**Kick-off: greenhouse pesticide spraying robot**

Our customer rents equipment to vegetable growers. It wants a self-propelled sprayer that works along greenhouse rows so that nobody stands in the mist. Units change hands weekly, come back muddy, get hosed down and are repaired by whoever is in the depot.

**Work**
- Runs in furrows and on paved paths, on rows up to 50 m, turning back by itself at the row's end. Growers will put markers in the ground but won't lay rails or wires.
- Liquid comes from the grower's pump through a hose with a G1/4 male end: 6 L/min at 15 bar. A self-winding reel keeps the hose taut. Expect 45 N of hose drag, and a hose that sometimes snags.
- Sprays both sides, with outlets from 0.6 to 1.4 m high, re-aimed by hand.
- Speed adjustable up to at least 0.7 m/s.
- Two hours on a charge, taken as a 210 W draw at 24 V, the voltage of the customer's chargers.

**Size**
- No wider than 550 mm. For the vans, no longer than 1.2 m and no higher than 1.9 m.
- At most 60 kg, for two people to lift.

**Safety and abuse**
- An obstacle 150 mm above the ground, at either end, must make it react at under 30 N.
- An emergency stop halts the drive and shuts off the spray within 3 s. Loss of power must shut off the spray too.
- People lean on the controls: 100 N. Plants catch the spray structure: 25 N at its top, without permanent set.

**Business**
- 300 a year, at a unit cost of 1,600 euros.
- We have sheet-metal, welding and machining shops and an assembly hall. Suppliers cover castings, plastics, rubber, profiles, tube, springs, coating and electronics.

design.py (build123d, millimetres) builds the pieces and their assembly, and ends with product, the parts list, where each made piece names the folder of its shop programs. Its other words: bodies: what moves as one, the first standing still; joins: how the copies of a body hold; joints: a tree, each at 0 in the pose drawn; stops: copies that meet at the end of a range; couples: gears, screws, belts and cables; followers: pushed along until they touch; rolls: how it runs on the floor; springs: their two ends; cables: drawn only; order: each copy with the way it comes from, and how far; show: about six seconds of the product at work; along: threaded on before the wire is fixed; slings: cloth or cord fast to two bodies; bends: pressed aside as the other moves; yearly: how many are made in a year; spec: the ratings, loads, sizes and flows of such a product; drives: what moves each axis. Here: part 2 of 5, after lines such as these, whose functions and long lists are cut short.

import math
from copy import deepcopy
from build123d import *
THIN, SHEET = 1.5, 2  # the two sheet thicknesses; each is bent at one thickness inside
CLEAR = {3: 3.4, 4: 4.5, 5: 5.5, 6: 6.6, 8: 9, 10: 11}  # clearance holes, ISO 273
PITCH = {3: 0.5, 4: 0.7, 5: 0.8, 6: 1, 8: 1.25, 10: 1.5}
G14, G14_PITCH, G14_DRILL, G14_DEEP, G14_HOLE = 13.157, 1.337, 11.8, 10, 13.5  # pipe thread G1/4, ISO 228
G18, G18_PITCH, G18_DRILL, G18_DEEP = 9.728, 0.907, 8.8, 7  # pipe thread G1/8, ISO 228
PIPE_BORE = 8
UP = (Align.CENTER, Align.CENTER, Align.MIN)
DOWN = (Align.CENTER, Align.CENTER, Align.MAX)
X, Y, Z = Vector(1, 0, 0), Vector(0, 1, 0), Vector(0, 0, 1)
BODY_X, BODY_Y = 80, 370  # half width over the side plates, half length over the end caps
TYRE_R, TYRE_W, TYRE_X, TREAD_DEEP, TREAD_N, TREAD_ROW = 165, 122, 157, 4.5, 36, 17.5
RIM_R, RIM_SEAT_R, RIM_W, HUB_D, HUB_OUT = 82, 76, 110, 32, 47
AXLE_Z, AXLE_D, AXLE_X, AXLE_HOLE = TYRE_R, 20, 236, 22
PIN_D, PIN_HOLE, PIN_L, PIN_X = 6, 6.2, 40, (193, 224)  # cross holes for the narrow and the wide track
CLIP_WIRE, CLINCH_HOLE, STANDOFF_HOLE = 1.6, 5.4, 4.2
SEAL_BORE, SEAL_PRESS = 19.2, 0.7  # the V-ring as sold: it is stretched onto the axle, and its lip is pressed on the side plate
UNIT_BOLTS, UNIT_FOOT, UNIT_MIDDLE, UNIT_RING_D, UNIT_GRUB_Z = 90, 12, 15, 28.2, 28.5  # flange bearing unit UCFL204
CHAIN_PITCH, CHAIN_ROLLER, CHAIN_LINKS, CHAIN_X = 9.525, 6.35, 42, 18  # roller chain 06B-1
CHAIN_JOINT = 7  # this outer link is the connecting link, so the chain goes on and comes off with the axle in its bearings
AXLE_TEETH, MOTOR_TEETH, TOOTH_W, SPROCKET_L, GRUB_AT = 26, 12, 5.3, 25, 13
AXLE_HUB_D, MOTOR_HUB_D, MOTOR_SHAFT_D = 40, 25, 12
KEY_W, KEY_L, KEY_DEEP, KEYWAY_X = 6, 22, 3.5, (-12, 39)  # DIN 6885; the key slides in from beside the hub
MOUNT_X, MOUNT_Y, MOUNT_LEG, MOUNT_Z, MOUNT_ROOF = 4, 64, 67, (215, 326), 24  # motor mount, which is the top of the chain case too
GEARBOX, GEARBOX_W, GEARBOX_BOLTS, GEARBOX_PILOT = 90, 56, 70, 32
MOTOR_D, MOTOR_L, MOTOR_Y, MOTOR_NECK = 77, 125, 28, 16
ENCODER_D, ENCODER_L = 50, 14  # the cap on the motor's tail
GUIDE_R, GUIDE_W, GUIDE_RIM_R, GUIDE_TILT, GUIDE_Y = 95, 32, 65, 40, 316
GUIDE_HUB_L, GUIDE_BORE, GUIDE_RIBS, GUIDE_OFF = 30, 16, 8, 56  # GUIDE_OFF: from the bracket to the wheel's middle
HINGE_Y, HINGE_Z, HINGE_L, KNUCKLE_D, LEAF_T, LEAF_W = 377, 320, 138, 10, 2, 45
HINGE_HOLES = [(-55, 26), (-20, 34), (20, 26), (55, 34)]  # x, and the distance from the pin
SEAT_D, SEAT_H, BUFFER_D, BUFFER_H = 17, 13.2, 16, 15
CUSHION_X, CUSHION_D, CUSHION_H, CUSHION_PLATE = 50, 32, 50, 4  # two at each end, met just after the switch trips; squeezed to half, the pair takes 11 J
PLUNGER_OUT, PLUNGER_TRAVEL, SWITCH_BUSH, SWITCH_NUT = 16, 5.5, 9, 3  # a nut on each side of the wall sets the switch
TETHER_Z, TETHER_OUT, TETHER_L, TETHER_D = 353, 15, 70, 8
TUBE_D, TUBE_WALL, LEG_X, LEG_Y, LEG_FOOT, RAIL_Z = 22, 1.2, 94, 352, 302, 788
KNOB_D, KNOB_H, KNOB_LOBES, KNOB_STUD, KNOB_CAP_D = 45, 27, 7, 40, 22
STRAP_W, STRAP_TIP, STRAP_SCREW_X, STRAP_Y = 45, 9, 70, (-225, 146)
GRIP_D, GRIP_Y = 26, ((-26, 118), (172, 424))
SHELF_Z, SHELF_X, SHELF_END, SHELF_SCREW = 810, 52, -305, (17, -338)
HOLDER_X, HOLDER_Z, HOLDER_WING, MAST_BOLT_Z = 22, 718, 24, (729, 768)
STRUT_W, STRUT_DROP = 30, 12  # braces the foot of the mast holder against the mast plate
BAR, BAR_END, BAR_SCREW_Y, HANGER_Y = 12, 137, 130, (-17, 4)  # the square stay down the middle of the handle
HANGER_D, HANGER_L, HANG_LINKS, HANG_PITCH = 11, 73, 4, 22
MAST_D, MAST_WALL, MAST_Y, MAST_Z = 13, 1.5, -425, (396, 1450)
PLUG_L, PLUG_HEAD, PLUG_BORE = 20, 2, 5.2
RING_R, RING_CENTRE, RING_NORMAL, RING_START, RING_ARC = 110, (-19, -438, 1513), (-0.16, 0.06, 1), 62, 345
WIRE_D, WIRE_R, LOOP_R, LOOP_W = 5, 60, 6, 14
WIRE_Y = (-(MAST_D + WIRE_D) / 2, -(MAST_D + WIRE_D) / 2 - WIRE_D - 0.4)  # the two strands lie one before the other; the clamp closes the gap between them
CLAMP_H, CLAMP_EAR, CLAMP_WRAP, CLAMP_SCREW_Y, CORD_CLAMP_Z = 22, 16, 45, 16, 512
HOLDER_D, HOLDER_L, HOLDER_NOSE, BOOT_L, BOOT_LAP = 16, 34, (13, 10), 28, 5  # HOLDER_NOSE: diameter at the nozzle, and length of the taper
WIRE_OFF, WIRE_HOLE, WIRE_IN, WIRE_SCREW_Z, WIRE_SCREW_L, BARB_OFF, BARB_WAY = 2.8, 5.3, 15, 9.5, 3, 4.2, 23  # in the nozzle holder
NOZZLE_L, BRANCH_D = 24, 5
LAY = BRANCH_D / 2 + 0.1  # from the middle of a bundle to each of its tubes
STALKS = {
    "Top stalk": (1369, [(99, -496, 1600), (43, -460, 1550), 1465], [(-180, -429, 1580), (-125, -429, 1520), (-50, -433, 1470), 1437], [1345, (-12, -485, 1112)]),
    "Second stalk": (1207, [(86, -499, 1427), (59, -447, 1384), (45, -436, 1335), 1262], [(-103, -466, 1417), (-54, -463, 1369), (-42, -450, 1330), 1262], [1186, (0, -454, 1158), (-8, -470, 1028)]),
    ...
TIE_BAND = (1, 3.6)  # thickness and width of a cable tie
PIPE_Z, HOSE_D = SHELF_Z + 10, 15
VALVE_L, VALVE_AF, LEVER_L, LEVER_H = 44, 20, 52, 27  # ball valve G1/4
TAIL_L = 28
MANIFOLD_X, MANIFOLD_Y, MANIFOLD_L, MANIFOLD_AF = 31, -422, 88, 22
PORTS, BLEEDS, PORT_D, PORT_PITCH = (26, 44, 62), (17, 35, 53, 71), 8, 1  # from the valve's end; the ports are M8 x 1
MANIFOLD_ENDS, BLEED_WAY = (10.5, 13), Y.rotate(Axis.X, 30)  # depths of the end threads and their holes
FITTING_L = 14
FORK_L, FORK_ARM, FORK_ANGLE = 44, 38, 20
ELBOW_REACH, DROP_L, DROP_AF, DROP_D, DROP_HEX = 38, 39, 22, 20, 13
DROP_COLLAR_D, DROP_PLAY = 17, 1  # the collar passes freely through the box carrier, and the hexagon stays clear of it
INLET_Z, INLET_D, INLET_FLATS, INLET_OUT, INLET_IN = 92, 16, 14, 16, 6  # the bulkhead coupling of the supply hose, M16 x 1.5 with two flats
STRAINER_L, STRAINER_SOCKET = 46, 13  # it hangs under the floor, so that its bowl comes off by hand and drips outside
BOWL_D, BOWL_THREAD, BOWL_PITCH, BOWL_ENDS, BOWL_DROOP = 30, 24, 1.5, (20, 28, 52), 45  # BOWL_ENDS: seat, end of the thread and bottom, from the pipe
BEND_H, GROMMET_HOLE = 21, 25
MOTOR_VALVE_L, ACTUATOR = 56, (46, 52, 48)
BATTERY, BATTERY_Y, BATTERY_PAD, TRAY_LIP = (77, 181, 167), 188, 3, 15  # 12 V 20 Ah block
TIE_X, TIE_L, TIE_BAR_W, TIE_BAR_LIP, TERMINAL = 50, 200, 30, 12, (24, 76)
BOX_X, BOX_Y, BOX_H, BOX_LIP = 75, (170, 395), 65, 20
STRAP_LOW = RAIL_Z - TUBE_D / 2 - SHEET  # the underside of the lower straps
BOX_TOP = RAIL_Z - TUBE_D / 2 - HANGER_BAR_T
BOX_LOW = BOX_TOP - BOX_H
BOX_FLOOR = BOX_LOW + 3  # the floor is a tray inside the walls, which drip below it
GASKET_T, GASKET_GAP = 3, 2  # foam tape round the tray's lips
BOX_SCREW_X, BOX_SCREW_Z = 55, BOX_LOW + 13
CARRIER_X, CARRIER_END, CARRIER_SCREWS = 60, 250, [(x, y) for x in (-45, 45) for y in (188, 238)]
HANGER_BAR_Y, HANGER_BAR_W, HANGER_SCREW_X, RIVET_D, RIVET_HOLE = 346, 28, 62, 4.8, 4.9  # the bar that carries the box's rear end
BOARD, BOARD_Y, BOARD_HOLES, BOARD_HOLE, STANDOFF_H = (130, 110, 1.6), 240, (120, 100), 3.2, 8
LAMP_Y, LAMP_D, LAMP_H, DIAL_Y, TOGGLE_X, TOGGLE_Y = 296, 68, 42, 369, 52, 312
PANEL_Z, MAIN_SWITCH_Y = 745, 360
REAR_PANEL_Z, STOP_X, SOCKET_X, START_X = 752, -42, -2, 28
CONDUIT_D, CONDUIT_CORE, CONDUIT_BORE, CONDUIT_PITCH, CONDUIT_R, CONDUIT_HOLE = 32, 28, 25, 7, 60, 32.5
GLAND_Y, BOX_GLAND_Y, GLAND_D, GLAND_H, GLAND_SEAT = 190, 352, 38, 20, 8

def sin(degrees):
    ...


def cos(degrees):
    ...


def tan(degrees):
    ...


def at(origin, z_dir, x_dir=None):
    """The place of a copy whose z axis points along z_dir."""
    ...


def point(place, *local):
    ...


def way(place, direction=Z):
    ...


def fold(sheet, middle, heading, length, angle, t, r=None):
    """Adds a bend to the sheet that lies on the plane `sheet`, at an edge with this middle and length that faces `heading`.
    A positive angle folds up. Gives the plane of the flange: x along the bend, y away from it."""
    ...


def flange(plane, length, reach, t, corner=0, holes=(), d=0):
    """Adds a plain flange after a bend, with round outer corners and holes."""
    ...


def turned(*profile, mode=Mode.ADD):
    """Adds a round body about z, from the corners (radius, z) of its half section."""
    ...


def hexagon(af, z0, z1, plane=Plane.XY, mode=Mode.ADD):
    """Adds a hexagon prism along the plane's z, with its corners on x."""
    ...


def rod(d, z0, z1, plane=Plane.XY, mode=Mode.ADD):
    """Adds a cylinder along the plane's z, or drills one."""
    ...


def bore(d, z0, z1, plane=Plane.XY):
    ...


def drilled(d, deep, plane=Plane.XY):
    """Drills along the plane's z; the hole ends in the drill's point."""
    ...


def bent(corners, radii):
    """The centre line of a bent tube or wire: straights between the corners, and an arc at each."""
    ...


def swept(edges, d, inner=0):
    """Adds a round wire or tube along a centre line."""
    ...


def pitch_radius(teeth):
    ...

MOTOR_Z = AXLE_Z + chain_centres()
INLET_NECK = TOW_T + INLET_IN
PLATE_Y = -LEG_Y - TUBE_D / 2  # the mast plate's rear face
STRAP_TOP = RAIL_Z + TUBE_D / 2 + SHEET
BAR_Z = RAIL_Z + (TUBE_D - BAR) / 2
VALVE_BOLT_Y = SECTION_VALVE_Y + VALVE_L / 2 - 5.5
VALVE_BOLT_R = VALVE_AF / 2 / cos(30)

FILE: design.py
def make_mast_holder():
    """The mast lies on y = 0; the shelf, whose top is z = 0, carries the two section valves."""
    half, low, front = HOLDER_X - 2 * SHEET, HOLDER_Z - SHELF_Z, MAST_Y + MAST_D / 2 + 2 * SHEET
    web, high = Plane(Vector(), x_dir=-X, z_dir=Y), -low - 2 * SHEET - 3
    with BuildPart() as holder:
        with BuildSketch(web):
            with Locations((0, low)):
                Rectangle(2 * half, high, align=(Align.CENTER, Align.MIN))
                Rectangle(2 * half - 4, high + 3, align=(Align.CENTER, Align.MIN))
            with Locations(*[(side * (MAST_D + 4) / 2, z - SHELF_Z) for side in (-1, 1) for z in MAST_BOLT_Z]):
                Circle(CLEAR[4] / 2, mode=Mode.SUBTRACT)
        extrude(amount=SHEET)
        for side, heading in ((1, 0), (-1, 180)):
            with BuildSketch(fold(web, (side * half, low + high / 2), heading, high, 90, SHEET)):
                Polygon(*[(side * x, y) for x, y in ((-high / 2, 0), (high / 2, 0), (high / 2, 7), (high / 2 - HOLDER_WING, HOLDER_WING - SHEET), (-high / 2, HOLDER_WING - SHEET))][::side], align=None)
            extrude(amount=SHEET)
        with BuildSketch(fold(web, (0, -2 * SHEET), 90, 2 * half - 4, 90, SHEET)) as shelf:
            Rectangle(2 * half - 4, 2, align=(Align.CENTER, Align.MIN))
            with Locations((0, 2)):
                RectangleRounded(2 * SHELF_X, SHELF_END - front - 2, 5, align=(Align.CENTER, Align.MIN))
            for side in (-1, 1):
                with Locations((side * SHELF_SCREW[0], SHELF_SCREW[1] - front)):
                    Circle(CLEAR[6] / 2, mode=Mode.SUBTRACT)
                with Locations(*[(side * MANIFOLD_X + k * (VALVE_BOLT_R + 2), VALVE_BOLT_Y - front) for k in (-1, 1)]):
                    Circle(CLEAR[4] / 2, mode=Mode.SUBTRACT)
        extrude(amount=SHEET)
    return holder.part


STRUT_Y = (MAST_Y + MAST_D / 2 + SHEET, PLATE_Y - SHEET)


def make_mast_strut():
    """A channel, whose front flange goes under the nuts of the lower U-bolt."""
    half, rise = (STRUT_Y[1] - STRUT_Y[0]) / 2 - 2 * SHEET, STRUT_DROP - 2 * SHEET
    with BuildPart() as strut:
        Box(STRUT_W, 2 * half, SHEET, align=UP)
        for end, heading, holes, d in ((-1, 270, [(side * (MAST_D + 4) / 2, rise) for side in (-1, 1)], 4), (1, 90, [(0, rise)], 5)):
            flange(fold(Plane.XY, (0, end * half), heading, STRUT_W, 90, SHEET), STRUT_W, rise + 7, SHEET, 3, holes, CLEAR[d])
    return strut.part


BAR_TAPS = [(STRAP_Y[0], 5), (BAR_SCREW_Y, 5), *[(y, 4) for y in HANGER_Y]]  # y and thread
BAR_END_TAP = (14, 18)  # depth of the thread and of its hole


def make_mast_stay():
    with BuildPart() as stay:
        with BuildSketch(Plane.XZ.offset(-PLATE_Y)):
            Rectangle(BAR, BAR)
        extrude(amount=PLATE_Y - BAR_END)
        for y, d in BAR_TAPS:
            bore(d, -BAR / 2, BAR / 2, Plane((0, y, 0)))
        end = Plane((0, PLATE_Y, 0), z_dir=Y)
        bore(6, 0, BAR_END_TAP[0], end)
        bore(5, 0, BAR_END_TAP[1], end)
    return stay.part


# The mast and its stalks
def make_mast():
    with BuildPart() as mast:
        rod(MAST_D, 0, MAST_Z[1] - MAST_Z[0])
        bore(MAST_D - 2 * MAST_WALL, 0, MAST_Z[1] - MAST_Z[0])
    return mast.part


PLUG_PROFILE = [(MAST_D / 2, 0), (MAST_D / 2, PLUG_HEAD), (MAST_D / 2 - MAST_WALL - 0.1, PLUG_HEAD), (MAST_D / 2 - MAST_WALL - 0.1, PLUG_L - 0.5), (MAST_D / 2 - MAST_WALL - 0.6, PLUG_L)]


def make_mast_plug():
    with BuildPart() as plug:
        turned((0, 0), *PLUG_PROFILE, (0, PLUG_L))
        bore(PLUG_BORE, 0, PLUG_L)
    return plug.part


def ring_line():
    """From inside the mast, out to the ring and once round it; the origin is the mast's top."""
    ring = Location(Plane(Vector(RING_CENTRE) - Vector(0, MAST_Y, MAST_Z[1]), z_dir=RING_NORMAL, x_dir=Y.cross(Vector(RING_NORMAL)))) * Rot(0, 0, RING_START)
    stem = bent([(0, 0, -PLUG_L), (0, 0, 14), point(ring, RING_R, -18, -12), point(ring, RING_R, -6, 0), point(ring, RING_R, 6, 0)], [10, 8, 8])
    start = stem[-1] @ 1
    centre = start - way(ring, X) * RING_R
    on_ring = [centre + (way(ring, X) * cos(a) + way(ring, Y) * sin(a)) * RING_R for a in (RING_ARC / 2, RING_ARC)]
    return [*stem, Edge.make_three_point_arc(start, *on_ring)]


def make_guard_ring():
    with BuildPart() as ring:
        swept(ring_line(), WIRE_D)
    return ring.part


def stalk_corners(name):
    """From the near nozzle, through the clamp and round the hairpin to the far one."""
    level, near, far, hairpin = STALKS[name]
    strands = []
    for arm, y, side in ((near, WIRE_Y[1], -1), (far, WIRE_Y[0], 1)):
        leaves = hairpin[0] + (side if hairpin[0] > level else -side)  # the outer strand turns first
        gaps = [WIRE_D + 3] * (len(hairpin) - 2) + [LOOP_W]
        strands.append([*map(Vector, arm[:-1]), Vector(0, MAST_Y + y, arm[-1]), Vector(0, MAST_Y + y, leaves), *[Vector(p) + Y * side * gap / 2 for p, gap in zip(hairpin[1:], gaps)]])
    return strands[0] + strands[1][::-1]


def stalk_line(name):
    """The origin is on the mast's axis, in the middle of the clamp. Each bend is as wide as its neighbours, the clamp and the nozzle holders leave it room to be."""
    level = STALKS[name][0]
    corners = [c - Vector(0, MAST_Y, level) for c in stalk_corners(name)]
    room = [(b - a).length / 2 - 1 for a, b in zip(corners, corners[1:])]
    for k in (0, -1):
        room[k] = 2 * room[k] - WIRE_IN - BOOT_L
    radii = []
    for k, (before, corner, after) in enumerate(zip(corners, corners[1:], corners[2:])):
        fits = min(room[k], room[k + 1], abs(corner.Z) - CLAMP_H / 2 - 1) * tan((before - corner).get_angle(after - corner) / 2)
        radii.append(LOOP_R if min(room[k], room[k + 1]) < LOOP_W / 2 + 0.1 and fits < 10 else min(WIRE_R, 5 * int(fits / 5)))
    return bent(corners, radii)


def stalk(name):
    with BuildPart() as wire:
        swept(stalk_line(name), WIRE_D)
    return wire.part


def make_top_stalk():
    return stalk("Top stalk")


def make_second_stalk():
    return stalk("Second stalk")


def make_third_stalk():
    return stalk("Third stalk")


def make_fourth_stalk():
    return stalk("Fourth stalk")


def make_fifth_stalk():
    return stalk("Fifth stalk")


def make_bottom_stalk():
    return stalk("Bottom stalk")


CLAMP_GAP = MAST_D / 2 * cos(CLAMP_WRAP) - THIN * sin(CLAMP_WRAP) - 2 * THIN * (1 - cos(CLAMP_WRAP))  # half the gap between the ears
CLAMP_NECK = MAST_D / 2 * sin(CLAMP_WRAP) + THIN * cos(CLAMP_WRAP) + 2 * THIN * sin(CLAMP_WRAP)


def make_stalk_clamp():
    """A band round the mast, on z, whose nose wedges the two strands against it."""
    taper = math.degrees(math.asin((MAST_D - WIRE_D) / 2 / -WIRE_Y[1]))
    cheek = -WIRE_Y[1] * cos(taper)
    band = Plane((CLAMP_GAP, CLAMP_NECK, 0), x_dir=Z, z_dir=X)
    ear_hole = CLAMP_SCREW_Y - CLAMP_NECK
    with BuildPart() as clamp:
        flange(Plane(band.origin, x_dir=-Z, z_dir=X), CLAMP_H, CLAMP_EAR, THIN, 7, [(0, ear_hole)], CLEAR[5])
        flat = 0
        for angle, r, after in ((CLAMP_WRAP, THIN, THIN), (-CLAMP_WRAP - taper, MAST_D / 2, cheek), (2 * taper - 180, WIRE_D / 2, cheek), (-CLAMP_WRAP - taper, MAST_D / 2, THIN)):
            band = fold(band, (0, flat), 90, CLAMP_H, angle, THIN, r)
            flange(band, CLAMP_H, flat := after, THIN)
        flange(fold(band, (0, flat), 90, CLAMP_H, CLAMP_WRAP, THIN), CLAMP_H, CLAMP_EAR, THIN, 7, [(0, ear_hole)], CLEAR[5])
    return clamp.part


HOLDER_PROFILE = [(HOLDER_D / 2, 0), (HOLDER_D / 2, HOLDER_L - HOLDER_NOSE[1]), (HOLDER_NOSE[0] / 2, HOLDER_L)]
HOLDER_THREADS = (6, 8, 12)  # depths of the barb's thread, the nozzle's thread and the nozzle's hole


def make_nozzle_holder():
    """The wire goes in at -x, under a set screw, and the tube's barb at +x; the nozzle screws into the far end. It is taken off its wire for work on the barb."""
    with BuildPart() as holder:
        turned((0, 0), *HOLDER_PROFILE, (0, HOLDER_L))
        drilled(WIRE_HOLE, WIRE_IN, Plane((-WIRE_OFF, 0, 0)))
        bore(4, WIRE_OFF, HOLDER_D, Plane((0, 0, WIRE_SCREW_Z), z_dir=-X))
        bore(5, 0, HOLDER_THREADS[0], Plane((BARB_OFF, 0, 0)))
        drilled(5 - PITCH[5], BARB_WAY, Plane((BARB_OFF, 0, 0)))
        bore(G18, HOLDER_L - HOLDER_THREADS[1], HOLDER_L)
        drilled(G18_DRILL, HOLDER_THREADS[2], Plane((0, 0, HOLDER_L), z_dir=-Z))
    return holder.part


# The liquid's way
def make_manifold():
    """Along x from the valve's end. Three outlets look up and three down; the four small screws let the air out."""
    with BuildPart() as manifold:
        hexagon(MANIFOLD_AF, 0, MANIFOLD_L, Plane.YZ)
        bore(PIPE_BORE, 0, MANIFOLD_L, Plane.YZ)
        for end in (Plane.YZ, Plane((MANIFOLD_L, 0, 0), z_dir=-X)):
            bore(G14, 0, MANIFOLD_ENDS[0], end)
            bore(G14_DRILL, 0, MANIFOLD_ENDS[1], end)
        for x in PORTS:
            bore(PORT_D, -MANIFOLD_AF / 2, MANIFOLD_AF / 2, Plane((x, 0, 0)))
        for x in BLEEDS:
            bore(4, 0, MANIFOLD_AF / 2, Plane((x, 0, 0), z_dir=BLEED_WAY))
    return manifold.part


DROP_COLLAR = STRAP_TOP - SHEET - STRAP_LOW + DROP_PLAY
DROP_THREAD, DROP_RELIEF_D, DROP_SOCKET = 9, 11.2, (11, 15)  # length of the neck's thread, and the groove behind it; depths of the socket's thread and its hole
DROP_NECK = DROP_COLLAR + SHEET + DROP_THREAD


def make_drop_pipe():
    """Its collar and the elbow clamp the upper rear strap alone, however far the two straps are drawn together; z = 0 is the top of its hexagon."""
    with BuildPart() as pipe:
        hexagon(DROP_AF, -DROP_HEX, 0)
        rod(DROP_D, -DROP_L, -DROP_HEX)
        rod(DROP_COLLAR_D, 0, DROP_COLLAR)
        rod(DROP_RELIEF_D, DROP_COLLAR, DROP_COLLAR + SHEET)
        turned((0, DROP_COLLAR + SHEET), (G14 / 2, DROP_COLLAR + SHEET), (G14 / 2, DROP_NECK - 1), (G14 / 2 - 1, DROP_NECK), (0, DROP_NECK))
        bore(PIPE_BORE, -DROP_L, DROP_NECK)
        bore(G14, -DROP_L, DROP_SOCKET[0] - DROP_L)
        bore(G14_DRILL, -DROP_L, DROP_SOCKET[1] - DROP_L)
    return pipe.part


# The control box
BOX_MIDDLE, BOX_L = sum(BOX_Y) / 2, BOX_Y[1] - BOX_Y[0]
TRAY_X, TRAY_Y = BOX_X - THIN - GASKET_GAP, BOX_L / 2 - THIN - GASKET_GAP  # over the floor's lips
TOP_SCREWS = CARRIER_SCREWS + [(side * HANGER_SCREW_X, HANGER_BAR_Y) for side in (-1, 1)]
PANEL = {  # where each control sits on the box's outer face, which way it looks, and its hole
    "lamp": ((0, LAMP_Y, BOX_TOP), Z, 22.3),
    "dial": ((0, DIAL_Y, BOX_TOP), Z, 7.3),
    "direction": ((-TOGGLE_X, TOGGLE_Y, BOX_TOP), Z, 12.2),
    "spray": ((TOGGLE_X, TOGGLE_Y, BOX_TOP), Z, 12.2),
    "main": ((BOX_X, MAIN_SWITCH_Y, PANEL_Z), X, 12.2),
    "stop": ((STOP_X, BOX_Y[1], REAR_PANEL_Z), Y, 22.3),
    "start": ((START_X, BOX_Y[1], REAR_PANEL_Z), Y, 16.2),
    "socket": ((SOCKET_X, BOX_Y[1], REAR_PANEL_Z), Y, 16.2),
}


def make_control_box():
    """An upturned tray: z = 0 is its top, y = 0 its middle."""
    # Its corner seams and the screws in its top are closed with sealant
    x, y, top = BOX_X - 2 * THIN, BOX_L / 2 - 2 * THIN, Plane.XY.offset(-THIN)
    origin = Vector(0, BOX_MIDDLE, BOX_TOP)
    with BuildPart() as box:
        with BuildSketch(top):
            Rectangle(2 * x, 2 * y - 2)
            Rectangle(2 * x - 2, 2 * y)
            with Locations(*[(u, v - BOX_MIDDLE) for u, v in TOP_SCREWS]):
                Circle(CLEAR[5] / 2, mode=Mode.SUBTRACT)
        extrude(amount=THIN)
        sides, ends = (2 * y - 2, BOX_L), (2 * x - 2, 2 * (BOX_X - THIN) - 1)
        for middle, heading, (length, wide) in (((x, 0), 0, sides), ((-x, 0), 180, sides), ((0, y), 90, ends), ((0, -y), 270, ends)):
            with BuildSketch(fold(top, middle, heading, length, -90, THIN)):
                Rectangle(length, 2, align=(Align.CENTER, Align.MIN))
                with Locations((0, 2)):
                    Rectangle(wide, BOX_H - 2 * THIN - 2, align=(Align.CENTER, Align.MIN))
            extrude(amount=THIN)
        for where, normal, d in [*PANEL.values(), *[((side * BOX_SCREW_X, BOX_Y[k], BOX_SCREW_Z), Y * (2 * k - 1), CLEAR[4]) for side in (-1, 1) for k in (0, 1)]]:
            bore(d, -THIN, 0, Plane(Vector(where) - origin, z_dir=normal))
    return box.part


def make_box_floor():
    """z = 0 is its underside; its four lips stand inside the box's walls."""
    x, y, reach = TRAY_X - 2 * THIN, TRAY_Y - 2 * THIN, BOX_LOW + BOX_LIP - BOX_FLOOR - 2 * THIN
    with BuildPart() as floor:
        with BuildSketch():
            Rectangle(2 * x, 2 * y - 2)
            Rectangle(2 * x - 2, 2 * y)
            with Locations((0, BOX_GLAND_Y - BOX_MIDDLE)):
                Circle(CONDUIT_HOLE / 2, mode=Mode.SUBTRACT)
            with Locations((0, BOARD_Y - BOX_MIDDLE)):
                with GridLocations(*BOARD_HOLES, 2, 2):
                    Circle(STANDOFF_HOLE / 2, mode=Mode.SUBTRACT)
        extrude(amount=THIN)
        for side, heading in ((1, 0), (-1, 180)):
            flange(fold(Plane.XY, (side * x, 0), heading, 2 * y - 2, 90, THIN), 2 * y - 2, reach, THIN)
            flange(fold(Plane.XY, (0, side * y), heading + 90, 2 * x - 2, 90, THIN), 2 * x - 2, reach, THIN, 0, [(k * BOX_SCREW_X, BOX_SCREW_Z - BOX_FLOOR - 2 * THIN) for k in (-1, 1)], CLINCH_HOLE)
    return floor.part


def make_apron_strip():
    """It goes under the two front screws of the box; z = 0 lies on the wall, y = 0 is level with the wall's lower edge."""
    with BuildPart() as strip:
        with BuildSketch():
            RectangleRounded(2 * BOX_X - 4, BOX_LIP, 3, align=(Align.CENTER, Align.MIN))
            with Locations(*[(side * BOX_SCREW_X, BOX_SCREW_Z - BOX_LOW) for side in (-1, 1)]):
                Circle(CLEAR[4] / 2, mode=Mode.SUBTRACT)
        extrude(amount=THIN)
    return strip.part


def make_apron():
    """It hangs from its strip, and keeps what drips from the inlet valve from blowing under the box."""
    with BuildPart() as apron:
        with BuildSketch() as outline:
            Polygon((-BOX_X + 6, 7), (-BOX_X + 6, 0), (-BOX_X + 40, -12), (-10, -3), (BOX_X - 4, -2), (BOX_X - 4, 7), align=None)
            fillet(outline.vertices(), 2)
        extrude(amount=SHEET)
    return apron.part


def make_board():
    with BuildPart() as board:
        Box(*BOARD, align=UP)
        with GridLocations(*BOARD_HOLES, 2, 2):
            Hole(BOARD_HOLE / 2)
    return board.part


# Bought: fasteners
KEY_AF = {3: 2, 4: 2.5, 5: 3, 6: 4}
HEX_AF = {3: 5.5, 4: 7, 5: 8, 6: 10, 8: 13, 10: 16}
WASHERS = {4: (9, 0.8), 6: (12, 1.6)}  # ISO 7089


def make_button_screw(d, length):  # ISO 7380
    head, high = {3: (5.7, 1.65), 4: (7.6, 2.2), 5: (9.5, 2.75), 6: (10.5, 3.3)}[d]
    with BuildPart() as screw:
        with BuildSketch(Plane.XZ):
            with BuildLine():
                Polyline((0.2 * head, high), (0, high), (0, -length), (0.4 * d, -length), (d / 2, 0.1 * d - length), (d / 2, 0), (head / 2, 0), (head / 2, 0.15 * high))
                ThreePointArc((head / 2, 0.15 * high), (0.38 * head, 0.66 * high), (0.2 * head, high))
            make_face()
        revolve(axis=Axis.Z)
        hexagon(KEY_AF[d], 0.4 * high, high, mode=Mode.SUBTRACT)
    return screw.part


def make_washered_screw(d, length):
    """A button head screw with a captive washer, whose face is z = 0."""
    wide, thick = WASHERS[d]
    with BuildPart() as screw:
        add(Pos(0, 0, thick) * make_button_screw(d, length))
        rod(wide, 0, thick)
    return screw.part


def make_blind_rivet(grip):  # ISO 15983, as set
    with BuildPart() as rivet:
        r = RIVET_D / 2
        turned((0, 2), (2, 2), (5, 0.7), (5, 0), (r, 0), (r, -grip - 0.3), (3.5, -grip - 0.7), (3.5, -grip - 2.5), (r, -grip - RIVET_D), (0, -grip - RIVET_D))
        bore(3, 0.6, 2)
    return rivet.part


def make_sunk_screw(length):  # ISO 10642 M4
    with BuildPart() as screw:
        turned((0, 0), (0, -length), (2, -length), (2, -2.48), (4.48, 0))
        hexagon(KEY_AF[4], -1.6, 0, mode=Mode.SUBTRACT)
    return screw.part


def make_hex_bolt(d, length):  # ISO 4017
    af, high = HEX_AF[d], {6: 4, 8: 5.3, 10: 6.4}[d]
    with BuildPart() as bolt:
        turned((0, high), (af / 2, high), (0.6 * af, high - 0.06 * af), (0.6 * af, 0), (0, 0))
        hexagon(af, 0, high, mode=Mode.INTERSECT)
        turned((0, 0), (0, -length), (0.4 * d, -length), (d / 2, 0.1 * d - length), (d / 2, 0))
    return bolt.part


def make_grub_screw(d, length):  # ISO 4026
    with BuildPart() as screw:
        turned((0, 0), (0, -length), (0.35 * d, -length), (d / 2, 0.15 * d - length), (d / 2, 0))
        hexagon(d / 2, -0.4 * d, 0, mode=Mode.SUBTRACT)
    return screw.part


def make_lock_nut(d):  # ISO 7040
    thread, high = {4: (3.2, 5), 5: (4.7, 6.2), 6: (5.2, 7), 8: (6.8, 9.2), 10: (8.4, 11.4)}[d]
    with BuildPart() as nut:
        hexagon(HEX_AF[d], 0, thread)
        turned((0, thread), (0.47 * HEX_AF[d], thread), (0.4 * HEX_AF[d], high), (0, high))
        bore(d, 0, high)
    return nut.part


def make_threaded_rod(d, length):
    with BuildPart() as stud:
        rod(d, -length, 0)
        chamfer(stud.edges().group_by(Axis.Z)[0], 0.1 * d)
    return stud.part


def make_thin_nut(d, af, high):
    with BuildPart() as nut:
        hexagon(af, 0, high)
        bore(d, 0, high)
    return nut.part


def make_washer(inner, outer, high):
    with BuildPart() as washer:
        rod(outer, 0, high)
        bore(inner, 0, high)
    return washer.part


def make_clinch_nut():  # M4
    with BuildPart() as nut:
        rod(7.9, 0, 2)
        rod(CLINCH_HOLE, -0.9, 0)
        bore(4, -0.9, 2)
    return nut.part


def make_key(wide, long):  # DIN 6885 A
    with BuildPart() as key:
        with BuildSketch():
            SlotOverall(long, wide)
        extrude(amount=wide)
    return key.part


def make_u_bolt(inner, leg):
    """M4; the bow is round the origin and the legs point down."""
    r = inner + 2
    with BuildPart() as bolt:
        swept([Edge.make_line((-r, 0, -leg), (-r, 0, 0)), Edge.make_three_point_arc((-r, 0, 0), (0, 0, r), (r, 0, 0)), Edge.make_line((r, 0, 0), (r, 0, -leg))], 4)
    return bolt.part


def make_cross_pin():  # ISO 2341 B
    with BuildPart() as pin:
        turned((0, 2), (5, 2), (5, 0), (PIN_D / 2, 0), (PIN_D / 2, 1 - PIN_L), (PIN_D / 2 - 1, -PIN_L), (0, -PIN_L))
        bore(1.8, -PIN_D, PIN_D, Plane((0, 0, -HUB_D - CLIP_WIRE / 2), z_dir=X))
    return pin.part


def make_r_clip():
    with BuildPart() as clip:
        swept(bent([(-11, 0, 0), (16, 0, 0), (16, 7, 0), (3.6, 2.2, 0), (0, 4.7, 0), (-3.6, 2.2, 0), (-11, 6, 0)], [2, 2, 1.5, 3.8, 1.5]), CLIP_WIRE)
    return clip.part


# Bought: wheels, about z, with +z outward
def mirrored(half):
    return [*half, *[(r, -z) for r, z in half[::-1]]]


def make_drive_tyre():
    """Turf tyre: five staggered rows of diamond blocks between two rows of shoulder bars."""
    side, base = TYRE_W / 2, TYRE_R - TREAD_DEEP
    with BuildPart(mode=Mode.PRIVATE) as blocks:
        for row in range(-3, 4):
            with BuildSketch(Plane(Rot(0, 0, 180 / TREAD_N * (row % 2)) * at((142, 0, row * TREAD_ROW), X, Z * (1 if row >= 0 else -1)))):
                tip = [(13, 0)] if abs(row) < 3 else [(13, -8), (13, 8)]
                Polygon((-13, 0), (-3, -11.5), (3, -11.5), *tip, (3, 11.5), (-3, 11.5), align=None)
            extrude(amount=30)
        turned(*mirrored([(base - 5, 25), (139, side - 10), (139, side - 2), (153, side - 9), (TYRE_R - 4.5, side - 19), (TYRE_R, 10)]), mode=Mode.INTERSECT)
    with BuildPart() as tyre:
        with BuildSketch(Plane.XZ):
            with BuildLine():
                bead, rib = (RIM_R + 1, RIM_W / 2 - 3), (132, side - 2.2)
                Polyline((RIM_SEAT_R, 0), (RIM_SEAT_R, RIM_W / 2 - 10), (RIM_R + 1, RIM_W / 2 - 4), bead)
                ThreePointArc(bead, (108, side - 0.5), rib)
                Polyline(rib, (133, side - 1.2), (135, side - 1.8), (136, side - 3.8), (150, side - 12), (base - 4, side - 21), (base, 10), (base, 0), (RIM_SEAT_R, 0))
            make_face()
            mirror(about=Plane.XZ)
            Polygon(*mirrored([(RIM_SEAT_R - 1, 38), (110, 53), (137, 48), (152, 25)]), align=None, mode=Mode.SUBTRACT)
        revolve(axis=Axis.Z)
        add([Rot(0, 0, k * 360 / TREAD_N) * deepcopy(blocks.part) for k in range(TREAD_N)])
    return tyre.part


def make_drive_rim():
    """Two pressed halves, back to back, on a hub tube."""
    edge, seat = RIM_W / 2, RIM_SEAT_R
    half = [(seat, 8), (seat, edge - 10), (RIM_R, edge - 4.8), (RIM_R + 0.8, edge - 1), (RIM_R - 1.5, edge), (RIM_R - 3.5, edge - 4), (seat - 2.5, edge - 9), (seat - 5, edge - 22), (seat - 9, 14), (seat - 20, 3), (HUB_D / 2, 3)]
    with BuildPart() as rim:
        turned(*mirrored(half))
        rod(HUB_D, -HUB_OUT, HUB_OUT)
        bore(AXLE_D + 0.1, -HUB_OUT, HUB_OUT)
        bore(PIN_HOLE, -HUB_D, HUB_D, Plane((0, 0, PIN_X[0] - TYRE_X), z_dir=Y))
    return rim.part


def make_tyre_valve():
    with BuildPart() as valve:
        swept(bent([(-48, 0, 3), (-48, 0, 24), (-45, 0, 46)], [10]), 7)
        rod(9, 0, 12, Plane((-45, 0, 46), z_dir=(3, 0, 22)))
    return valve.part


def make_guide_tyre():
    with BuildPart() as tyre:
        with BuildSketch(Plane.XZ):
            with Locations((GUIDE_R - GUIDE_W / 2 - 3, 0)):
                SlotCenterToCenter(6, GUIDE_W)
            Rectangle(2 * GUIDE_RIM_R, 2 * GUIDE_W, mode=Mode.SUBTRACT)
        revolve(axis=Axis.Z)
    return tyre.part


def make_guide_centre():
    face, inner = GUIDE_HUB_L / 2, GUIDE_RIM_R - 8
    with BuildPart() as centre:
        with BuildSketch():
            with PolarLocations(19, GUIDE_RIBS):
                Rectangle(1.8, 2 * math.sqrt((inner + 2) ** 2 - 19 ** 2))
        extrude(amount=face - 4, both=True)
        half = [(GUIDE_RIM_R, face), (GUIDE_RIM_R - 2.5, face), (inner + 2, face - 4), (inner, face - 4), (inner, 1.5), (16, 1.5), (16, face), (0, face)]
        turned(*mirrored(half))
        bore(GUIDE_BORE, -face, face)
    return centre.part


def make_bearing_housing():
    with BuildPart() as housing:
        with BuildSketch():
            Circle(30)
            with GridLocations(UNIT_BOLTS, 0, 2, 1):
                Circle(11.5)
            make_hull()
            with GridLocations(UNIT_BOLTS, 0, 2, 1):
                Circle(6, mode=Mode.SUBTRACT)
        extrude(amount=UNIT_FOOT)
        turned((0, UNIT_FOOT), (28, UNIT_FOOT), (27.5, 25.5), (0, 25.5))
        bore(47, 0, 25.5)
    return housing.part


def make_bearing_outer_ring():
    with BuildPart() as ring:
        rod(47, UNIT_MIDDLE - 8.5, UNIT_MIDDLE + 8.5)
        bore(UNIT_RING_D + 0.1, 0, 30)
    return ring.part


GRUB_WAYS = [Vector(0, 1, 0).rotate(Axis.Z, a) for a in (-60, 60)]


def make_bearing_inner_ring():
    with BuildPart() as ring:
        rod(UNIT_RING_D, 2.3, 33.3)
        bore(AXLE_D, 0, 34)
        for direction in GRUB_WAYS:
            bore(5, 0, UNIT_RING_D, Plane((0, 0, UNIT_GRUB_Z + 0.5), z_dir=direction))
    return ring.part


def make_v_ring():
    with BuildPart() as ring:
        turned((SEAL_BORE / 2, 2), (13, -SEAL_PRESS), (14, -SEAL_PRESS), (14, 0.8), (11.5, 2.6), (14, 2.6), (13, 5.5), (SEAL_BORE / 2, 5.5))
    return ring.part


def chain_pins():
    """The chain's pins, with the axle at the origin and the motor on x."""
    r1, r2, c = pitch_radius(AXLE_TEETH), pitch_radius(MOTOR_TEETH), MOTOR_Z - AXLE_Z
    a = math.degrees(math.asin((r1 - r2) / c))
    run, wrap = c * cos(a) / CHAIN_PITCH, MOTOR_TEETH * (0.5 - a / 180)
    pins = []
    for s in range(CHAIN_LINKS):
        if s < run:
            pins.append(Vector(r1 * sin(a), r1 * cos(a)) + Vector(cos(a), -sin(a)) * s * CHAIN_PITCH)
        elif s < run + wrap:
            pins.append(Vector(c, 0) + Vector(0, r2).rotate(Axis.Z, -a - (s - run) * 360 / MOTOR_TEETH))
        elif s < 2 * run + wrap:
            pins.append(Vector(c + r2 * sin(a), -r2 * cos(a)) - Vector(cos(a), sin(a)) * (s - run - wrap) * CHAIN_PITCH)
        else:
            pins.append(Vector(0, -r1).rotate(Axis.Z, a - (s - 2 * run - wrap) * 360 / AXLE_TEETH))
    return pins


def make_chain():
    pins = chain_pins()
    links = [Location((p + q) / 2, (0, 0, math.degrees(math.atan2(q.Y - p.Y, q.X - p.X)))) for p, q in zip(pins, pins[1:] + pins[:1])]
    with BuildPart() as chain:
        with BuildSketch():
            with Locations(*pins):
                Circle(CHAIN_ROLLER / 2)
        extrude(amount=2.9, both=True)
        for first, z, t in ((0, 2.9, 1.35), (1, 4.3, 1.05)):
            for side in (1, -1):
                with BuildSketch(Plane.XY.offset(side * z)):
                    with Locations(*links[first::2]):
                        SlotCenterToCenter(CHAIN_PITCH, 8.2)
                extrude(amount=side * t)
        with BuildSketch():
            with Locations(*pins):
                Circle(1.64)
        extrude(amount=6.5, both=True)
        with BuildSketch():  # the connecting link's longer pins and its clip face the near panel
            with Locations(*pins[CHAIN_JOINT:CHAIN_JOINT + 2]):
                Circle(1.64)
        extrude(amount=8)
        with BuildSketch(Plane.XY.offset(5.35)):
            with Locations(links[CHAIN_JOINT]):
                SlotCenterToCenter(CHAIN_PITCH, 6.6)
        extrude(amount=0.8)
    return chain.part


def sprocket(teeth, hub, shaft, key, grub, seated):
    """`seated` points at a roller of the chain; the keyway and its set screw lie on x."""
    r, seat = pitch_radius(teeth), 0.51 * CHAIN_ROLLER
    with BuildPart() as wheel:
        with BuildSketch():
            Circle(r + 2.2)
            with PolarLocations(r, teeth, math.degrees(math.atan2(seated.Y, seated.X))):
                Circle(seat, mode=Mode.SUBTRACT)
                Polygon((-seat * sin(30), -seat * cos(30)), (4, -seat * cos(30) - 3.2), (4, seat * cos(30) + 3.2), (-seat * sin(30), seat * cos(30)), align=None, mode=Mode.SUBTRACT)
        extrude(amount=TOOTH_W / 2, both=True)
        rod(hub, 0, SPROCKET_L - TOOTH_W / 2)
        bore(shaft, -TOOTH_W, SPROCKET_L)
        Box(shaft / 2 + 0.46 * key, key, 3 * SPROCKET_L, align=(Align.MIN, Align.CENTER, Align.CENTER), mode=Mode.SUBTRACT)
        bore(grub, 0, hub, Plane((0, 0, GRUB_AT), z_dir=X))
    return wheel.part


def make_axle_sprocket():
    return sprocket(AXLE_TEETH, AXLE_HUB_D, AXLE_D, KEY_W, 6, chain_pins()[0])


def make_motor_sprocket():
    motor = Vector(MOTOR_Z - AXLE_Z, 0)
    return sprocket(MOTOR_TEETH, MOTOR_HUB_D, MOTOR_SHAFT_D, 4, 4, max(chain_pins(), key=lambda p: p.X) - motor)


def make_gearmotor():
    """The gearhead's face is x = 0; the motor stands upright on the worm."""
    upright = Plane((-GEARBOX_W / 2, MOTOR_Y, GEARBOX / 2))
    with BuildPart() as motor:
        with BuildSketch(Plane.YZ):
            RectangleRounded(GEARBOX, GEARBOX, 9)
        extrude(amount=-GEARBOX_W)
        rod(GEARBOX_PILOT, 0, SHEET, Plane.YZ)
        rod(34, -10, MOTOR_NECK, upright)
        rod(MOTOR_D, MOTOR_NECK, MOTOR_NECK + MOTOR_L, upright)
        chamfer(motor.edges().group_by(Axis.Z)[-1], 4)
        rod(ENCODER_D, MOTOR_NECK + MOTOR_L, MOTOR_NECK + MOTOR_L + ENCODER_L, upright)
        bore(MOTOR_SHAFT_D + 0.1, -40, SHEET, Plane.YZ)
        with BuildSketch(Plane.YZ):
            with GridLocations(GEARBOX_BOLTS, GEARBOX_BOLTS, 2, 2):
                Circle(3)
        extrude(amount=-14, mode=Mode.SUBTRACT)
    return motor.part


MOTOR_KEY_X = CHAIN_X - MOUNT_X + 9


def make_gearmotor_shaft():
    with BuildPart() as shaft:
        rod(MOTOR_SHAFT_D, -39.5, CHAIN_X - MOUNT_X + SPROCKET_L - TOOTH_W / 2, Plane.YZ)
        with BuildSketch(Plane.XY.offset(-MOTOR_SHAFT_D / 2 + 2.5)):
            with Locations((MOTOR_KEY_X, 0)):
                SlotOverall(20, 4)
        extrude(amount=-3, mode=Mode.SUBTRACT)
    return shaft.part


# Bought: at the flaps
def knuckles(numbers):
    step = HINGE_L / 5
    return [(step * (k - 2.5) + 0.2, step * (k - 1.5) - 0.2) for k in numbers]

def make_hinge_leaf():
    """The fixed one, with the pin, which lies on x; the wall is at +y."""
    back = HINGE_Y - BODY_Y
    with BuildPart() as leaf:
        with BuildSketch(Plane.XZ.offset(-back)):
            with Locations((0, KNUCKLE_D / 2 + 0.4)):
                RectangleRounded(HINGE_L - 0.4, LEAF_W - KNUCKLE_D / 2, 2, align=(Align.CENTER, Align.MIN))
            with Locations(*[(x, s) for x, s in HINGE_HOLES]):
                Circle(CLEAR[6] / 2, mode=Mode.SUBTRACT)
            with Locations((0, TETHER_Z - HINGE_Z)):  # drilled on fitting
                Circle(CLEAR[5] / 2, mode=Mode.SUBTRACT)
        extrude(amount=LEAF_T)
        for x0, x1 in knuckles((0, 2, 4)):
            with BuildSketch(Plane.YZ.offset(x0)):
                Circle(KNUCKLE_D / 2)
                Polygon((2, 0), (back, 0), (back, 9), (back - LEAF_T, 9), (back - LEAF_T, 5), align=None)
            extrude(amount=x1 - x0)
        rod(5, 1 - HINGE_L / 2, HINGE_L / 2 - 1, Plane.YZ)
    return leaf.part


def make_hinge_swing_leaf():
    with BuildPart() as leaf:
        with BuildSketch():
            with Locations((0, -KNUCKLE_D / 2 - 0.4)):
                RectangleRounded(HINGE_L - 0.4, LEAF_W - KNUCKLE_D / 2, 2, align=(Align.CENTER, Align.MAX))
            with Locations(*[(x, -s) for x, s in HINGE_HOLES]):
                Circle(CLEAR[6] / 2, mode=Mode.SUBTRACT)
        extrude(amount=LEAF_T)
        for x0, x1 in knuckles((1, 3)):
            with BuildSketch(Plane.YZ.offset(x0)):
                Circle(KNUCKLE_D / 2)
                Rectangle(9, LEAF_T, align=(Align.MAX, Align.MIN))
                Circle(2.55, mode=Mode.SUBTRACT)
            extrude(amount=x1 - x0)
    return leaf.part


def make_buffer():
    with BuildPart() as buffer:
        turned((0, -12), (3, -12), (3, 0), (BUFFER_D / 2, 0), (BUFFER_D / 2, BUFFER_H - 1), (BUFFER_D / 2 - 1, BUFFER_H), (0, BUFFER_H))
    return buffer.part


def make_cushion():
    top = CUSHION_PLATE + CUSHION_H
    with BuildPart() as cushion:
        turned((0, -12), (3, -12), (3, 0), (CUSHION_D / 2, 0), (CUSHION_D / 2, top - 4), (CUSHION_D / 2 - 4, top), (0, top))
    return cushion.part


def make_limit_switch():
    """z = 0 is the wall's outer face."""
    with BuildPart() as switch:
        with Locations((0, 10, -THIN - SWITCH_NUT)):
            Box(17.5, 49, 24, align=DOWN)
        rod(12, -THIN - SWITCH_NUT, SWITCH_BUSH)
        bore(8.1, -PLUNGER_TRAVEL, SWITCH_BUSH)
    return switch.part


def make_plunger():
    with BuildPart() as plunger:
        turned((0, 0), (4, 0), (4, PLUNGER_OUT - 1), (3, PLUNGER_OUT), (0, PLUNGER_OUT))
    return plunger.part


def make_spring_post():
    with BuildPart() as post:
        turned((0, -13), (2.5, -13), (2.5, 0), (4, 0), (4, TETHER_OUT - 2), (2, TETHER_OUT - 2), (2, TETHER_OUT + 1.5), (3, TETHER_OUT + 1.5), (3, TETHER_OUT + 4), (0, TETHER_OUT + 4))
        hexagon(10, 0, 5)
    return post.part


def eye(r, wire, z, about):
    """Adds a ring that stands upright at this height."""
    with Locations(at((0, 0, z), about)):
        Torus(r, wire / 2)


def coil(d, wire, z0, z1):
    """Adds the close-wound body of a tension spring, with the wire led across each end."""
    rod(d, z0, z1)
    bore(d - 2 * wire, z0, z1)
    with Locations((0, 0, z0 + wire / 2), (0, 0, z1 - wire / 2)):
        Box(wire, d - wire, wire)


TETHER_EYE, TETHER_TAIL = 3.6, 29


def make_tether_spring():
    """From the middle of its lower eye."""
    with BuildPart() as spring:
        coil(TETHER_D, 0.7, TETHER_TAIL, TETHER_TAIL + TETHER_L)
        eye(TETHER_EYE, 1, 0, Y)
        rod(0.6, TETHER_EYE, TETHER_TAIL + 0.3)
        eye(TETHER_EYE, 1, TETHER_TAIL + TETHER_L + TETHER_EYE - 0.2, Y)
    return spring.part


# Bought: on the handle
def make_knob():
    with BuildPart() as knob:
        with BuildSketch(Plane.XY.offset(10)) as star:
            Circle(KNOB_D / 2)
            with PolarLocations(KNOB_D / 2 + 8.5, KNOB_LOBES):
                Circle(11.5, mode=Mode.SUBTRACT)
            fillet(star.vertices(), 3)
        extrude(amount=KNOB_H - 10)
        fillet(knob.edges().group_by(Axis.Z)[-1], 2.5)
        turned((0, -KNOB_STUD), (3.2, -KNOB_STUD), (4, 0.8 - KNOB_STUD), (4, 0), (10, 0), (11, 6), (17, 10), (0, 10))
        bore(KNOB_CAP_D, KNOB_H - 3, KNOB_H)
    return knob.part


def make_knob_cap():
    with BuildPart() as cap:
        turned((0, KNOB_H - 3), (KNOB_CAP_D / 2, KNOB_H - 3), (KNOB_CAP_D / 2, KNOB_H + 0.5), (KNOB_CAP_D / 2 - 2, KNOB_H + 1), (KNOB_CAP_D / 2 - 3, KNOB_H), (0, KNOB_H + 0.8))
    return cap.part


def make_long_grip():
    """The tape is cut away under the rail, where the box hanger lies."""
    with BuildPart() as grip:
        add(make_washer(TUBE_D, GRIP_D, GRIP_Y[1][1] - GRIP_Y[1][0]))
        with Locations((0, TUBE_D / 2, HANGER_BAR_Y - GRIP_Y[1][0])):
            Box(GRIP_D, TUBE_D / 2, HANGER_BAR_W + 2, mode=Mode.SUBTRACT)
    return grip.part


def make_leg_plug():
    """As sold, 4% larger than the tube's bore."""
    r = TUBE_D / 2 - TUBE_WALL + 0.4
    with BuildPart() as plug:
        turned((2, 0), (r, 0), (r, 8), (r - 1, 10), (2, 10))
    return plug.part


EYE_R, EYE_WIRE, EYE_DROP = 4.5, 3, 8
EYE_SEAT = BAR_Z - BAR / 2 - EYE_DROP - EYE_R + EYE_WIRE / 2  # what hangs in an eye screw lies on this height
HOSE_RING_R, SPRING_RING_R = 11, 5.5
SPRING_TOP = EYE_SEAT - 2 * SPRING_RING_R + 1.2


def make_eye_screw():
    with BuildPart() as screw:
        rod(4, -10, 0)
        rod(7, 0, 3)
        eye(EYE_R, EYE_WIRE, EYE_DROP, X)
    return screw.part


def make_hose_spring():
    """It hangs from z = 0."""
    with BuildPart() as spring:
        coil(HANGER_D, 0.8, -13.4 - HANGER_L, -8.4)
        eye(4.6, 1.2, -4, X)
        eye(7, 1.2, -20.1 - HANGER_L, X)
    return spring.part


def make_split_ring(r, wire):
    """It hangs from z = 0."""
    with BuildPart() as ring:
        eye(r, wire, wire / 2 - r, Y)
    return ring.part


def loop(top, bottom, length, wire, plane):
    """Adds a closed link that hangs from the plane's origin, with these inner radii and this inner length."""
    a, b, gap = top + wire / 2, bottom + wire / 2, length - top - bottom
    lean = math.degrees(math.asin((b - a) / gap))
    side = [plane.from_local_coords((r * cos(lean) * s, y + r * sin(lean))) for r, y, s in ((a, -top, 1), (b, -top - gap, 1), (b, -top - gap, -1), (a, -top, -1))]
    ends = [plane.from_local_coords((0, y)) for y in (-length - wire / 2, wire / 2)]
    swept([Edge.make_line(side[0], side[1]), Edge.make_three_point_arc(side[1], ends[0], side[2]), Edge.make_line(side[2], side[3]), Edge.make_three_point_arc(side[3], ends[1], side[0])], wire)


def make_hose_chain():
    with BuildPart() as chain:
        for k in range(HANG_LINKS):
            loop(3, 3, HANG_PITCH + 0.02, 2, (Plane.YZ if k % 2 else Plane.XZ).shift_origin((0, 0, -k * HANG_PITCH)))
    return chain.part


def make_snap_hook():  # its sprung gate is drawn shut
    with BuildPart() as hook:
        loop(4, 9, 48, 4, Plane.XZ)
    return hook.part


def make_tie(pairs):
    """Drawn tight round one or two pairs of branch tubes."""
    t, wide = TIE_BAND
    inner = BRANCH_D - 0.4
    deep, across = inner + 2 * LAY * (pairs - 1), inner + 2 * LAY
    with BuildPart() as tie:
        with BuildSketch():
            RectangleRounded(deep + 2 * t, across + 2 * t, 2 + t)
            RectangleRounded(deep, across, 2, mode=Mode.SUBTRACT)
        extrude(amount=wide / 2, both=True)
        with Locations((deep / 2 + 2.7, 0)):
            Box(5, 5, wide + 1.5)
    return tie.part


def make_stalk_tie():
    t, wide = TIE_BAND
    with BuildPart() as tie:
        for grow, mode in ((t, Mode.ADD), (0, Mode.SUBTRACT)):
            with BuildSketch():
                Circle(MAST_D / 2 + grow)
                with Locations((0, WIRE_Y[1])):
                    Circle(WIRE_D / 2 + grow)
                make_hull()
            extrude(amount=wide / 2, both=True, mode=mode)
        with Locations((MAST_D / 2 + 2.5, 0)):
            Box(4, 5, wide + 1.5)
    return tie.part


# Bought: liquid
def make_valve_body():
    """The pipe lies on x, male end at -x; the stem is z."""
    half = VALVE_L / 2
    with BuildPart() as body:
        rod(19, -half, half, Plane.YZ)
        hexagon(VALVE_AF, -half, 11 - half, Plane.YZ)
        hexagon(VALVE_AF, half - 11, half, Plane.YZ)
        rod(G14, -half - G14_DEEP, -half, Plane.YZ)
        rod(13, 0, 17)
        bore(PIPE_BORE, -half - G14_DEEP, half, Plane.YZ)
        bore(G14, half - G14_DEEP - 1, half, Plane.YZ)
        Sphere(7.1, mode=Mode.SUBTRACT)
        bore(6.6, 0, 17)
    return body.part


def make_valve_lever():
    with BuildPart() as lever:
        Sphere(7)
        rod(6.5, 0, 23)
        bore(PIPE_BORE, -8, 8, Plane.YZ)
        hexagon(9, 19.3, 22.5)
        with BuildSketch(Plane.XZ):
            Polygon((-6, 17.3), (8, 17.3), (17, LEVER_H - 5), (20, LEVER_H - 5), (20, LEVER_H - 3), (16, LEVER_H - 3), (7, 19.3), (-6, 19.3), align=None)
        extrude(amount=5.5, both=True)
        with BuildSketch(Plane.YZ.offset(17)):
            with Locations((0, LEVER_H - 3.5)):
                RectangleRounded(14, 7, 3)
        extrude(amount=LEVER_L - 17)
        fillet(lever.edges().group_by(Axis.X)[-1], 2)
    return lever.part


def male_end(length=G14_DEEP, plane=Plane.XY):
    """Adds a G1/4 stub below the plane, and its hexagon above."""
    rod(G14, -length, 0, plane)
    hexagon(17, 0, 6, plane)


def make_hose_tail():
    with BuildPart() as tail:
        male_end()
        rod(18, 6, TAIL_L)
        bore(HOSE_D, TAIL_L - 4, TAIL_L)
        bore(7, -G14_DEEP, TAIL_L)
    return tail.part


BEND_REACH = 36


def elbow_body(reach):
    """Adds a stub at the origin that turns toward x."""
    male_end(G14_DEEP + SHEET)
    rod(16, 6, BEND_H + 8)
    rod(16, 0, reach, Plane((0, 0, BEND_H), z_dir=X))


def elbow_way(reach):
    bore(7, -G14_DEEP - SHEET, BEND_H + 3.6)
    bore(6.8, 0, reach, Plane((0, 0, BEND_H), z_dir=X))


def make_hose_elbow():
    with BuildPart() as elbow:
        elbow_body(BEND_REACH)
        rod(18, 14, BEND_REACH, Plane((0, 0, BEND_H), z_dir=X))
        elbow_way(BEND_REACH)
    return elbow.part


def make_inlet_coupling():
    """z = 0 lies on the tow plate. The supply hose screws into its G1/4 socket, and its stub into the strainer."""
    with BuildPart() as coupling:
        with BuildSketch():
            Circle(INLET_D / 2)
            Rectangle(INLET_FLATS, 2 * INLET_D, mode=Mode.INTERSECT)
        extrude(amount=-INLET_NECK)
        hexagon(22, 0, INLET_OUT)
        rod(G14, -INLET_NECK - G14_DEEP, -INLET_NECK)
        bore(G14, INLET_OUT - 12, INLET_OUT)
        bore(PIPE_BORE, -INLET_NECK - G14_DEEP, INLET_OUT)
    return coupling.part


def make_strainer():
    """The pipe lies on z from 0; the bowl screws on at +x."""
    boss, (seat, end, _) = Plane((0, 0, STRAINER_L / 2), z_dir=X), BOWL_ENDS
    with BuildPart() as strainer:
        hexagon(22, 0, STRAINER_L)
        rod(BOWL_D, 0, seat, boss)
        rod(BOWL_THREAD, seat, end, boss)
        bore(G14, 0, STRAINER_SOCKET)
        bore(G14, STRAINER_L - STRAINER_SOCKET, STRAINER_L)
        bore(PIPE_BORE, 0, STRAINER_L)
        bore(16, 0, end, boss)
    return strainer.part


def make_strainer_bowl():  # the screen and the seal in it come out with it, and aren't drawn
    seat, end, bottom = BOWL_ENDS
    with BuildPart() as bowl:
        rod(BOWL_D, seat, bottom)
        with BuildSketch(Plane.XY.offset(bottom)):
            with PolarLocations(BOWL_D / 2 + 2.5, 8):
                Circle(4)
        extrude(amount=end + 4 - bottom, mode=Mode.SUBTRACT)
        bore(BOWL_THREAD, seat, end + 1)
        bore(BOWL_THREAD - 3, seat, bottom - 3)
    return bowl.part


def make_grommet():
    """z = 0 is the floor's underside."""
    r = GROMMET_HOLE / 2
    with BuildPart() as grommet:
        turned((9, -2), (r + 2.5, -2), (r + 2.5, 0), (r, 0), (r, THIN), (r + 2.5, THIN), (r + 1, THIN + 2), (9, THIN + 2))
    return grommet.part


def make_motor_valve():
    """The pipe stands on z from 0; the actuator is at -x."""
    stem = Plane((0, 0, MOTOR_VALVE_L / 2), z_dir=-X)
    with BuildPart() as valve:
        hexagon(22, 0, MOTOR_VALVE_L)
        rod(18, 0, 20, stem)
        with Locations((-20, 0, MOTOR_VALVE_L / 2)):
            Box(*ACTUATOR, align=(Align.MAX, Align.CENTER, Align.CENTER))
        bore(G14, 0, 12)
        bore(G14, MOTOR_VALVE_L - 12, MOTOR_VALVE_L)
        bore(PIPE_BORE, 0, MOTOR_VALVE_L)
        with Locations(stem.origin):
            Sphere(7.6, mode=Mode.SUBTRACT)
        bore(6.1, 0, 30, stem)
    return valve.part


def make_motor_valve_ball():
    with BuildPart() as ball:
        Sphere(7.5)
        rod(6, 0, 29.5, Plane(Vector(), z_dir=-X))
        bore(PIPE_BORE, -8, 8)
    return ball.part


ELBOW_DOWN = PIPE_Z - STRAP_TOP


def make_street_elbow():
    """The corner is the origin; the male end points to -y, the female one down."""
    ahead = Plane(Vector(), z_dir=-Y)
    with BuildPart() as elbow:
        hexagon(20, -ELBOW_DOWN, -8)
        rod(18, -8, 9)
        rod(16, 0, ELBOW_REACH - 6, ahead)
        male_end(plane=Plane((0, -ELBOW_REACH, 0), z_dir=Y, x_dir=X))
        bore(G14, -ELBOW_DOWN, G14_DEEP + 1 - ELBOW_DOWN)
        bore(PIPE_BORE, -ELBOW_DOWN, 4.5)
        bore(7, 0, ELBOW_REACH + G14_DEEP, ahead)
    return elbow.part


FORK_ARMS = [Y] + [Vector(side * sin(FORK_ANGLE), -cos(FORK_ANGLE), 0) for side in (1, -1)]


def make_fork():
    with BuildPart() as fork:
        Sphere(11)
        for arm, reach in zip(FORK_ARMS, (FORK_L, FORK_ARM, FORK_ARM)):
            rod(16, 0, reach - 12, Plane(Vector(), z_dir=arm))
            hexagon(18, reach - 12, reach, Plane(Vector(), z_dir=arm, x_dir=Z))
        for arm, reach in zip(FORK_ARMS, (FORK_L, FORK_ARM, FORK_ARM)):
            bore(G14, reach - G14_DEEP - 1, reach, Plane(Vector(), z_dir=arm))
            bore(7, 0, reach, Plane(Vector(), z_dir=arm))
        Sphere(5, mode=Mode.SUBTRACT)
    return fork.part


def make_manifold_plug():
    with BuildPart() as plug:
        hexagon(MANIFOLD_AF, 0, 8)
        turned((0, 0), (13, 0), (13, 6.5), (10.5, 8), (0, 8), mode=Mode.INTERSECT)
        rod(G14, -8, 0)
    return plug.part


def make_tube_fitting():
    with BuildPart() as fitting:
        rod(PORT_D, -6, 0)
        hexagon(10, 0, 3)
        rod(8, 3, 5)
        hexagon(10, 5, FITTING_L)
        bore(3, -6, FITTING_L)
        bore(BRANCH_D, 6, FITTING_L)
    return fitting.part


def make_barb():
    with BuildPart() as barb:
        turned((0, -5), (2.5, -5), (2.5, 3), (1.6, 3), (1.6, 7), (2, 7), (1.5, 11), (0, 11))
        hexagon(7, 0, 3)
        turned((BRANCH_D / 2, 2), (3.3, 2), (3.3, 10), (BRANCH_D / 2, 10))  # the ferrule that grips the tube
        bore(2, -5, 11)
    return barb.part


def make_holder_boot():
    """It is stretched over the rear of the nozzle holder, and covers barb and wire."""
    r = HOLDER_D / 2
    with BuildPart() as boot:
        turned((r - 0.2, BOOT_LAP), (r - 0.2, 0), (r + 0.1, -0.5), (r + 0.1, -11), (r - 1.1, -BOOT_L + 4), (r - 1.1, -BOOT_L), (r + 0.3, -BOOT_L), (r + 0.3, -BOOT_L + 3), (r - 0.4, -BOOT_L + 4), (r + 0.8, -11), (r + 0.8, BOOT_LAP))
    return boot.part


def make_nozzle():
    with BuildPart() as nozzle:
        rod(G18, -G18_DEEP, 0)
        hexagon(12, 0, 6)
        rod(10, 6, 10)
        with BuildSketch(Plane.XY.offset(10)):  # the fluted cap
            Circle(6.8)
            with PolarLocations(8, 8):
                Circle(1.9, mode=Mode.SUBTRACT)
        extrude(amount=NOZZLE_L - 10)
        turned((0, -G18_DEEP), (2, -G18_DEEP), (2, NOZZLE_L - 3), (0.5, NOZZLE_L - 2), (0.5, NOZZLE_L - 1), (4, NOZZLE_L - 1), (4, NOZZLE_L), (0, NOZZLE_L), mode=Mode.SUBTRACT)
    return nozzle.part


# Bought: electrics
def make_battery():  # its plus post is the one at +x
    with BuildPart() as battery:
        Box(*BATTERY, align=UP)
        fillet(battery.edges().filter_by(Axis.Z), 4)
        with Locations(*[(side * TERMINAL[0], -TERMINAL[1], BATTERY[2]) for side in (-1, 1)]):
            Box(12, 12, 6, align=UP)
    return battery.part


def make_terminal_boot():  # as sold, a little smaller than the post
    with BuildPart() as boot:
        with BuildSketch():
            RectangleRounded(16, 16, 2)
        extrude(amount=12)
        Box(11.6, 11.6, 10, align=UP, mode=Mode.SUBTRACT)
        bore(4.2, 0, 12)
    return boot.part


def make_box_gasket():  # drawn at its free thickness
    with BuildPart() as gasket:
        with BuildSketch():
            RectangleRounded(2 * (TRAY_X + GASKET_T), 2 * (TRAY_Y + GASKET_T), GASKET_T + 0.5)
            RectangleRounded(2 * TRAY_X, 2 * TRAY_Y, 0.5, mode=Mode.SUBTRACT)
        extrude(amount=BOX_LOW + BOX_LIP - BOX_FLOOR - 2 * THIN)
        for side in (-1, 1):
            bore(4, -BOX_L, BOX_L, Plane((side * BOX_SCREW_X, 0, BOX_SCREW_Z - BOX_FLOOR - 2 * THIN), z_dir=Y))
    return gasket.part


def make_fuse_holder():
    with BuildPart() as holder:
        Box(20, 56, 3, align=UP)
        with Locations((0, 12, 0)):
            Box(20, 32, 20, align=UP)
        bore(CLEAR[4], 0, 3, Plane((0, -18, 0)))
    return holder.part


TOGGLE_PIVOT, TOGGLE_TILT = 6, 11


def make_toggle_switch():
    """Like the other controls, it has the panel's outer face at z = 0."""
    with BuildPart() as switch:
        with Locations((0, 0, -THIN)):
            Box(29, 17.5, 20, align=DOWN)
        rod(12, -THIN, 10.5)
        with Locations((-9.5, 0, -THIN - 20), (0, 0, -THIN - 20)):
            Box(0.8, 6.3, 7, align=DOWN)
        bore(6.6, 2.5, 10.5)
    return switch.part


def make_toggle_lever():
    with BuildPart() as lever:
        Sphere(3.2)
        turned((0, 0), (1.6, 0), (1.6, 5), (2.5, 17), (1.7, 19), (0, 19))
    return lever.part


def make_potentiometer():
    with BuildPart() as pot:
        rod(16.5, -THIN - 8.5, -THIN)
        rod(7, -THIN, 5.5)
        with Locations((0, -11, -THIN - 4)):
            Box(14, 10, 1.5)
        bore(6.1, -THIN, 5.5)
    return pot.part


def make_potentiometer_shaft():
    with BuildPart() as shaft:
        rod(6, -THIN + 0.1, 28)
        with Locations((3, 0, 28)):
            Box(3, 6, 12, align=DOWN, mode=Mode.SUBTRACT)
    return shaft.part


def make_dial():
    with BuildPart() as dial:
        turned((0, 16), (10, 16), (10, 19), (7, 20), (6.5, 41), (5.5, 42), (0, 42))
        with BuildSketch(Plane.XY.offset(16)):
            Circle(3)
            with Locations((3, 0)):
                Rectangle(3, 6, mode=Mode.SUBTRACT)
        extrude(amount=12, mode=Mode.SUBTRACT)
    return dial.part
